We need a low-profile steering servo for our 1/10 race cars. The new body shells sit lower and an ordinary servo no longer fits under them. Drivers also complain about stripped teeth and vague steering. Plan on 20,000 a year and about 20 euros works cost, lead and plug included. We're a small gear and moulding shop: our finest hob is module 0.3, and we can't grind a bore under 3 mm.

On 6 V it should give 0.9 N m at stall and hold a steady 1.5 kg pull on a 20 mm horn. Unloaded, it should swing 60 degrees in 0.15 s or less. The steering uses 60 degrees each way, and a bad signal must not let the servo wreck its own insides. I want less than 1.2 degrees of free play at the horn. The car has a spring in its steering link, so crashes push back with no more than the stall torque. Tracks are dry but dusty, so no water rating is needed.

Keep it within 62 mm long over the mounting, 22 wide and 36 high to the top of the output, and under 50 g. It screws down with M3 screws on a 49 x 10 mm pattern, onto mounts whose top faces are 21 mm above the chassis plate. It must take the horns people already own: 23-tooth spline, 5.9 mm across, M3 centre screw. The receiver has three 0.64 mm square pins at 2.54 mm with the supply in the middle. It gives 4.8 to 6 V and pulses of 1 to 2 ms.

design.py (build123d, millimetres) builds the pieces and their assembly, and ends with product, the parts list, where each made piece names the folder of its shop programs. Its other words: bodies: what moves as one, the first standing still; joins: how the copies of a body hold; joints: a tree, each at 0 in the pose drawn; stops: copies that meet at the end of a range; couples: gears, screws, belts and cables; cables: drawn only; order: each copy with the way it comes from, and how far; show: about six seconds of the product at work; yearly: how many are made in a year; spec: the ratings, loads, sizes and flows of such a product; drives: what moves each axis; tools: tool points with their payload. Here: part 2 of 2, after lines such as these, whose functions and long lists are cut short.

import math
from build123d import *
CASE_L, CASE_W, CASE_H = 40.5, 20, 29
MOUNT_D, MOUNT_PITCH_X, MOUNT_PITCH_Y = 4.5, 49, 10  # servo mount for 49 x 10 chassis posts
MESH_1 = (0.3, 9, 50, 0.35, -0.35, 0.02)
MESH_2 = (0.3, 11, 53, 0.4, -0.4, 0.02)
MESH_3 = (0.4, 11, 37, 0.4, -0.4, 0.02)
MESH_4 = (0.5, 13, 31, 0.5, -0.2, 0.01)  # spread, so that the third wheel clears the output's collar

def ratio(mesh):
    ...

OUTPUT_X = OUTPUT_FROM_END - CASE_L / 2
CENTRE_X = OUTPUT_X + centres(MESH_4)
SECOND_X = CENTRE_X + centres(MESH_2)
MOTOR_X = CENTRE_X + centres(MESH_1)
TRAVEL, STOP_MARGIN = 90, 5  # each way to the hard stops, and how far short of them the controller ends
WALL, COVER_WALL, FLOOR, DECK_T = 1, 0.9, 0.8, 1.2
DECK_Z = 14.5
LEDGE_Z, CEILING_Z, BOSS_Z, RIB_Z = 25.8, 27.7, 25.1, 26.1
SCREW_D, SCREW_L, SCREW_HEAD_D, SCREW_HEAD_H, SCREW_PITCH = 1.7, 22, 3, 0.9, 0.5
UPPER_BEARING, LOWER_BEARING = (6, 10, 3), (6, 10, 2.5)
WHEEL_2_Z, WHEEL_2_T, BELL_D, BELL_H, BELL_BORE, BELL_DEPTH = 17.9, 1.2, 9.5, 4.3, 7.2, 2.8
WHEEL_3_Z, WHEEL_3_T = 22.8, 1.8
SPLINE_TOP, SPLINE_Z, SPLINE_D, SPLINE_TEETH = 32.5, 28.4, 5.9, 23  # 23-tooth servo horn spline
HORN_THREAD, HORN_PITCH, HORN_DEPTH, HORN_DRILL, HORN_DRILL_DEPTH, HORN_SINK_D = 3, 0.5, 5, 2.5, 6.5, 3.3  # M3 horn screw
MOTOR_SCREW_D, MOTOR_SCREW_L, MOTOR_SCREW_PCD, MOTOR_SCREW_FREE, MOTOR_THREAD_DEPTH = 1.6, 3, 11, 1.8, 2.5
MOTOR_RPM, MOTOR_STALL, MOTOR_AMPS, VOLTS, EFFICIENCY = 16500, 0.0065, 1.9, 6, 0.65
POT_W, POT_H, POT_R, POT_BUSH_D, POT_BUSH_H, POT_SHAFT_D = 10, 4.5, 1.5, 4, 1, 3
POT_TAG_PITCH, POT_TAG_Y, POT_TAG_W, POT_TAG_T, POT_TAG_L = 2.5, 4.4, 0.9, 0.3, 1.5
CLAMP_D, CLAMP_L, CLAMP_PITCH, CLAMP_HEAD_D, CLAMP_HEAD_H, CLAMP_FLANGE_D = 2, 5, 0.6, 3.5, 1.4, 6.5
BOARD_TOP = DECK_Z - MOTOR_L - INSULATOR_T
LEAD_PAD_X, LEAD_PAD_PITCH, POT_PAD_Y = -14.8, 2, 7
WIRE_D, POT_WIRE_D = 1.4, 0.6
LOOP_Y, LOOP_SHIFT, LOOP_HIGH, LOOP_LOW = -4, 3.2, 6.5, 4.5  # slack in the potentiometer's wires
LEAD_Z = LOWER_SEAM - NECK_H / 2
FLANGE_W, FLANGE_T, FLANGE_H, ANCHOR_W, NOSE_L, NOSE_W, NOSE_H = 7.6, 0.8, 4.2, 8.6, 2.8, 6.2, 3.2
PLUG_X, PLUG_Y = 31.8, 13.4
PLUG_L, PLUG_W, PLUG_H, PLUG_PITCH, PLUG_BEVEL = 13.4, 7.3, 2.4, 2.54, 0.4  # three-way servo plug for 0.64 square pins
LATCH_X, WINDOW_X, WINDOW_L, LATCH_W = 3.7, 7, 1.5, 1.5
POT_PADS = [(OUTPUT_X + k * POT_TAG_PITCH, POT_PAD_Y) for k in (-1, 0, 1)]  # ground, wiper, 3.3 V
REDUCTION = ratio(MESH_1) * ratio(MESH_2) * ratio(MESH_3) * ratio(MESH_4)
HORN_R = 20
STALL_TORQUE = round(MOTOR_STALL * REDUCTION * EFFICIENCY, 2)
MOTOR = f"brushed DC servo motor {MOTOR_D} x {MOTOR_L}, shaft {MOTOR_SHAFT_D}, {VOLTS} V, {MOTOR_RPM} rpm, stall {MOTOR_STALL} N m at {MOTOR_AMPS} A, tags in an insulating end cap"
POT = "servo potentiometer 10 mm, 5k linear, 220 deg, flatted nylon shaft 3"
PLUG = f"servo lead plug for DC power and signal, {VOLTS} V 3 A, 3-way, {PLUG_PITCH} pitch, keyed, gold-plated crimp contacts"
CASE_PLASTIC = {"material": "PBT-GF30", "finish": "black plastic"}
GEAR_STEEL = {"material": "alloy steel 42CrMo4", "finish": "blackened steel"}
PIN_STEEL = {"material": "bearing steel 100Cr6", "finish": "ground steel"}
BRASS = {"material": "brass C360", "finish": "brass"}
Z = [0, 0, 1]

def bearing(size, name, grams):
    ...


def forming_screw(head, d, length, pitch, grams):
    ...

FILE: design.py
def lead_wire(k, colour):
    """Board pad, grommet, a turn behind the case, plug contact. k counts from the black wire, -1, to the white one, 1."""
    out_y, back_y = -k * WIRE_D, PLUG_Y - PLUG_PITCH + (k + 1) * WIRE_D
    nose_x, radius = -CASE_L / 2 - NOSE_L, (back_y - out_y) / 2
    return {"d": WIRE_D, "finish": f"{colour} plastic", "through": [
        ["case", [LEAD_PAD_X, -k * LEAD_PAD_PITCH, BOARD_TOP + WIRE_D / 2], [-1, 0.3 * k, 0.4]],
        ["case", [-CASE_L / 2 + COVER_WALL + FLANGE_T, out_y, LEAD_Z], [-1, 0, 0]],
        ["case", [nose_x, out_y, LEAD_Z], [-1, 0, 0]],
        ["case", [nose_x - radius, out_y + radius, LEAD_Z - WIRE_D / 2], [0, 1, -0.15]],
        ["case", [nose_x, back_y, PLUG_H / 2 + WIRE_D / 2], [1, 0, -0.1]],
        ["case", [OUTPUT_X, back_y, WIRE_D / 2], [1, 0, 0]],
        ["case", [-OUTPUT_X, back_y, WIRE_D / 2], [1, 0.03 * (k + 1), 0]],
        ["case", [PLUG_X, PLUG_Y + k * PLUG_PITCH, PLUG_H / 2], [1, 0.02 * (k + 1), 0]],
        ["case", [PLUG_X + LATCH_X, PLUG_Y + k * PLUG_PITCH, PLUG_H / 2], [1, 0, 0]]]}


def pot_wire(pad, colour):
    """Tag, a loop across the case and back, board pad: slack enough to solder with the board lying beside the case."""
    x, y = pad
    tag_z, drop = DECK_Z - POT_H - POT_TAG_L, LOOP_HIGH - LOOP_LOW
    radius = math.hypot(LOOP_SHIFT, drop) / 2
    return {"d": POT_WIRE_D, "finish": f"{colour} plastic", "through": [
        ["case", [x, POT_TAG_Y, tag_z], [0, 0, -1]],
        ["case", [x, POT_TAG_Y - (tag_z - LOOP_HIGH), LOOP_HIGH], [0, -1, 0]],
        ["case", [x, LOOP_Y, LOOP_HIGH], [0, -1, 0]],
        ["case", [x + LOOP_SHIFT / 2, LOOP_Y - radius, LOOP_HIGH - drop / 2], [LOOP_SHIFT, 0, -drop]],
        ["case", [x + LOOP_SHIFT, LOOP_Y, LOOP_LOW], [0, 1, 0]],
        ["case", [x, y - (LOOP_LOW - BOARD_TOP), LOOP_LOW], [0, 1, 0]],
        ["case", [x, y, BOARD_TOP], [0, 0, -1]]]}


product = {
    "name": "Low-profile digital steering servo",
    "yearly": 20000,
    # The second wheel is of bar sold at 30 HRC; the output gear's sintered blank is annealed before it is cut, which is no step of its own
    "pieces": {
        "Upper case": {"folder": "upper_case", **CASE_PLASTIC},
        "Middle case": {"folder": "middle_case", **CASE_PLASTIC},
        "Bottom cover": {"folder": "bottom_cover", **CASE_PLASTIC},
        "Label": {"folder": "label", "material": "PET", "finish": "#ee7783 plastic"},
        "Grommet": {"folder": "grommet", "material": "rubber NBR", "finish": "black rubber"},
        "Output gear": {"folder": "output_gear", "material": "stainless steel 420", "finish": "stainless steel"},
        "Coupler": {"folder": "coupler", "material": "acetal (POM)", "finish": "white plastic"},
        "Third pinion": {"folder": "pinion_3", **GEAR_STEEL},
        "Third wheel": {"folder": "wheel_3", **GEAR_STEEL},
        "Second pinion": {"folder": "pinion_2", **GEAR_STEEL},
        "Second wheel": {"folder": "wheel_2", **GEAR_STEEL},
        "First pinion": {"folder": "pinion_1", **GEAR_STEEL},
        "First wheel": {"folder": "wheel_1", **BRASS},
        "Motor pinion": {"folder": "motor_pinion", **BRASS},
        "Bush": {"folder": "bush", **BRASS},
        "Insulator": {"folder": "insulator", "material": "card", "finish": "grey card"},
        "Board": {"folder": "board", "material": "FR4", "finish": "green plastic"},
        "Motor": {"bought": MOTOR, "material": "steel", "finish": "zinc steel", "grams": 10.4,
                  "threads": [{"male": False, "d": MOTOR_SCREW_D, "pitch": 0.35, "from": [0, k * MOTOR_SCREW_PCD / 2, 0], "to": [0, k * MOTOR_SCREW_PCD / 2, -MOTOR_THREAD_DEPTH]} for k in (-1, 1)]},
        "Motor shaft": {"bought": MOTOR, "material": "steel", "finish": "steel", "grams": 0.1},
        "Potentiometer": {"bought": POT, "material": "PBT", "finish": "black plastic", "grams": 0.8},
        "Potentiometer shaft": {"bought": POT, "material": "PA6-GF30", "finish": "black plastic", "grams": 0.1},
        "Upper bearing inner ring": bearing(UPPER_BEARING, "MR106ZZ", 0.35),
        "Upper bearing outer ring": bearing(UPPER_BEARING, "MR106ZZ", 0.35),
        "Lower bearing inner ring": bearing(LOWER_BEARING, "MR106", 0.3),
        "Lower bearing outer ring": bearing(LOWER_BEARING, "MR106", 0.3),
        "Centre pin": {"folder": "centre_pin", **PIN_STEEL},
        "Second pin": {"folder": "second_pin", **PIN_STEEL},
        "Motor screw": {"bought": f"ISO7045 M{MOTOR_SCREW_D}x{MOTOR_SCREW_L}"},
        "Clamp screw": forming_screw("washer head", CLAMP_D, CLAMP_L, CLAMP_PITCH, 0.2),
        "Case screw": forming_screw("pan head", SCREW_D, SCREW_L, SCREW_PITCH, 0.4),
        "Plug": {"bought": PLUG, "material": "PBT", "finish": "black plastic", "grams": 0.2},
        "Contact": {"bought": PLUG, "material": "phosphor bronze", "finish": "gold", "grams": 0.08},
    },
    "bodies": {
        "case": ["Middle case-1"],
        "output": ["Output gear-1", "Coupler-1", "Upper bearing inner ring-1", "Lower bearing outer ring-1", "Potentiometer shaft-1"],
        "third gear": ["Third pinion-1", "Third wheel-1"],
        "second gear": ["Second pinion-1", "Second wheel-1"],
        "first gear": ["First pinion-1", "First wheel-1"],
        "rotor": ["Motor shaft-1", "Motor pinion-1"],
    },
    "joins": [
        ["Label-1", "Upper case-1", "glue"],
        ["Bush-1", "Middle case-1", "press"],
        ["Bush-2", "Upper case-1", "press"],
        ["Board-1", "Motor-1", "solder"],
        ["Coupler-1", "Output gear-1", "press"],
        ["Potentiometer shaft-1", "Coupler-1", "press"],
        ["Upper bearing outer ring-1", "Upper case-1", "press"],
        ["Lower bearing outer ring-1", "Output gear-1", "press"],
        ["Third pinion-1", "Third wheel-1", "press"],
        ["Second pinion-1", "Second wheel-1", "press"],
        ["First pinion-1", "First wheel-1", "press"],
        ["Motor pinion-1", "Motor shaft-1", "press"],
    ],
    "joints": [
        {"name": "output", "type": "hinge", "on": "case", "moves": "output", "at": [OUTPUT_X, 0, BOSS_Z], "axis": Z, "range": [-TRAVEL, TRAVEL]},
        {"name": "third gear", "type": "hinge", "on": "case", "moves": "third gear", "at": [CENTRE_X, 0, WHEEL_3_Z], "axis": Z},
        {"name": "second gear", "type": "hinge", "on": "case", "moves": "second gear", "at": [SECOND_X, 0, WHEEL_3_Z], "axis": Z},
        {"name": "first gear", "type": "hinge", "on": "case", "moves": "first gear", "at": [CENTRE_X, 0, WHEEL_2_Z], "axis": Z},
        {"name": "rotor", "type": "hinge", "on": "case", "moves": "rotor", "at": [MOTOR_X, 0, DECK_Z], "axis": Z},
    ],
    "stops": [{"joint": "output", "at": k * TRAVEL, "between": ["Output gear-1", "Upper case-1"]} for k in (-1, 1)],
    "couples": [
        {"follows": "third gear", "drive": "output", "ratio": -ratio(MESH_4), "between": ["Third pinion-1", "Output gear-1"]},
        {"follows": "second gear", "drive": "third gear", "ratio": -ratio(MESH_3), "between": ["Second pinion-1", "Third wheel-1"]},
        {"follows": "first gear", "drive": "second gear", "ratio": -ratio(MESH_2), "between": ["First pinion-1", "Second wheel-1"]},
        {"follows": "rotor", "drive": "first gear", "ratio": -ratio(MESH_1), "between": ["Motor pinion-1", "First wheel-1"]},
    ],
    "drives": [{"joint": "output", "by": ["Motor-1", "Motor shaft-1"], "rated": round(STALL_TORQUE / 3, 2), "peak": STALL_TORQUE, "speed": round(6 * MOTOR_RPM / REDUCTION), "brake": False}],
    "tools": [{"on": "Output gear-1", "at": [OUTPUT_X, 0, SPLINE_TOP], "payload_kg": round(1000 * STALL_TORQUE / 3 / HORN_R / 9.81, 1)}],
    # Supply rails
    #   6 V (4.8 to 6), 1.9 A at stall: from the receiver through the plug (3 A) and the red and black wires (0.3 mm2) to J1 on the board
    #   3.3 V, 10 mA: from the regulator U2 to the processor U1 and the potentiometer
    # Motor: bridge Q1 to Q4 (5 A or more), its two tags soldered into the board at M1; Q3 and Q4 together brake it
    # Position: potentiometer at RV1 on three wires, wiper to the processor's converter
    # Command: white wire to J1, through R1 to the processor. No brake coil, fan, fuse or stop button: the model's power switch cuts the supply
    # The processor's program, which closes the loop and must cut the drive in a long stall, is loaded at TP1 on the underside and is no part of this design
    # The three wires are one flat lead, longer than the stretch drawn; the bared ends go on through the board's holes
    "cables": [lead_wire(-1, "black"), lead_wire(0, "red"), lead_wire(1, "white"), *map(pot_wire, POT_PADS, ("black", "yellow", "red"))],
    "order": [
        {"put": ["Middle case-1"]},
        {"put": ["Bush-1"], "from": Z, "travel": 8},
        {"group": "motor", "steps": [{"put": ["Motor-1", "Motor shaft-1"]}, {"put": ["Motor pinion-1"], "from": Z, "travel": 5}]},
        {"put": ["@motor"], "from": [0, 0, -1], "travel": 20},
        # The motor screws go in with thread locker, which is not listed as a join
        {"put": ["Motor screw-1", "Motor screw-2"], "from": Z, "travel": 10},
        {"put": ["Potentiometer-1", "Potentiometer shaft-1"], "from": [0, 0, -1], "travel": 25},
        {"put": ["Clamp screw-1"], "from": [0, 0, -1], "travel": 15},
        {"group": "first gear", "steps": [{"put": ["First wheel-1"]}, {"put": ["First pinion-1"], "from": Z, "travel": 4}]},
        {"put": ["@first gear"], "from": Z, "travel": 12},
        {"put": ["Centre pin-1", "Second pin-1"], "from": Z, "travel": 10},
        {"group": "second gear", "steps": [{"put": ["Second wheel-1"]}, {"put": ["Second pinion-1"], "from": Z, "travel": 4}]},
        {"put": ["@second gear"], "from": Z, "travel": 12},
        {"group": "output gear", "steps": [
            {"put": ["Output gear-1"]},
            {"put": ["Coupler-1"], "from": [0, 0, -1], "travel": 8},
            {"put": ["Lower bearing inner ring-1", "Lower bearing outer ring-1"], "from": [0, 0, -1], "travel": 5}]},
        # The potentiometer is turned to its middle first, and the dog points at the end wall
        {"put": ["@output gear"], "from": Z, "travel": 12},
        {"group": "third gear", "steps": [{"put": ["Third pinion-1"]}, {"put": ["Third wheel-1"], "from": Z, "travel": 4}]},
        {"put": ["@third gear"], "from": Z, "travel": 14},
        {"group": "upper case", "steps": [
            {"put": ["Upper case-1"]},
            {"put": ["Bush-2"], "from": [0, 0, -1], "travel": 15},
            {"put": ["Upper bearing inner ring-1", "Upper bearing outer ring-1"], "from": [0, 0, -1], "travel": 16}]},
        {"put": ["@upper case"], "from": Z, "travel": 22},
        {"put": ["Insulator-1"], "from": [0, 0, -1], "travel": 8},
        # The lead, with its grommet on, and the potentiometer's wires are soldered with the board beside the case; the motor's tags follow from below
        {"put": ["Board-1"], "from": [0, 0, -1], "travel": 8},
        {"put": ["Grommet-1"], "from": [0, 0, -1], "travel": 8},
        {"put": ["Bottom cover-1"], "from": [0, 0, -1], "travel": 10},
        {"put": [f"Case screw-{k}" for k in range(1, 5)], "from": [0, 0, -1], "travel": 26},
        {"put": ["Label-1"], "from": Z, "travel": 6},
        # The plug comes crimped to the lead
        {"put": ["Plug-1", "Contact-1", "Contact-2", "Contact-3"], "from": [1, 0, 0], "travel": 10},
    ],
    "show": [
        {"move": {"output": 60}, "seconds": 1},
        {"move": {"output": -60}, "seconds": 1.5},
        {"move": {"output": TRAVEL - STOP_MARGIN}, "seconds": 1.5},
        {"move": {"output": STOP_MARGIN - TRAVEL}, "seconds": 1.5},
        {"move": {"output": 0}, "seconds": 1},
    ],
    "spec": {
        "grams": 44,
        "volts": VOLTS,
        "size": [None, None, SPLINE_TOP],
        "mates": [["Output gear-1", f"M{HORN_THREAD}"], ["Upper case-1", f"holes {MOUNT_PITCH_X}"]],
        "loads": [{"joint": "output", "newton_metres": STALL_TORQUE},
                  {"on": "Output gear-1", "newtons": round(1000 * STALL_TORQUE / HORN_R), "way": [0, 1, 0], "at": [OUTPUT_X, 0, SPLINE_TOP]}],
    },
}
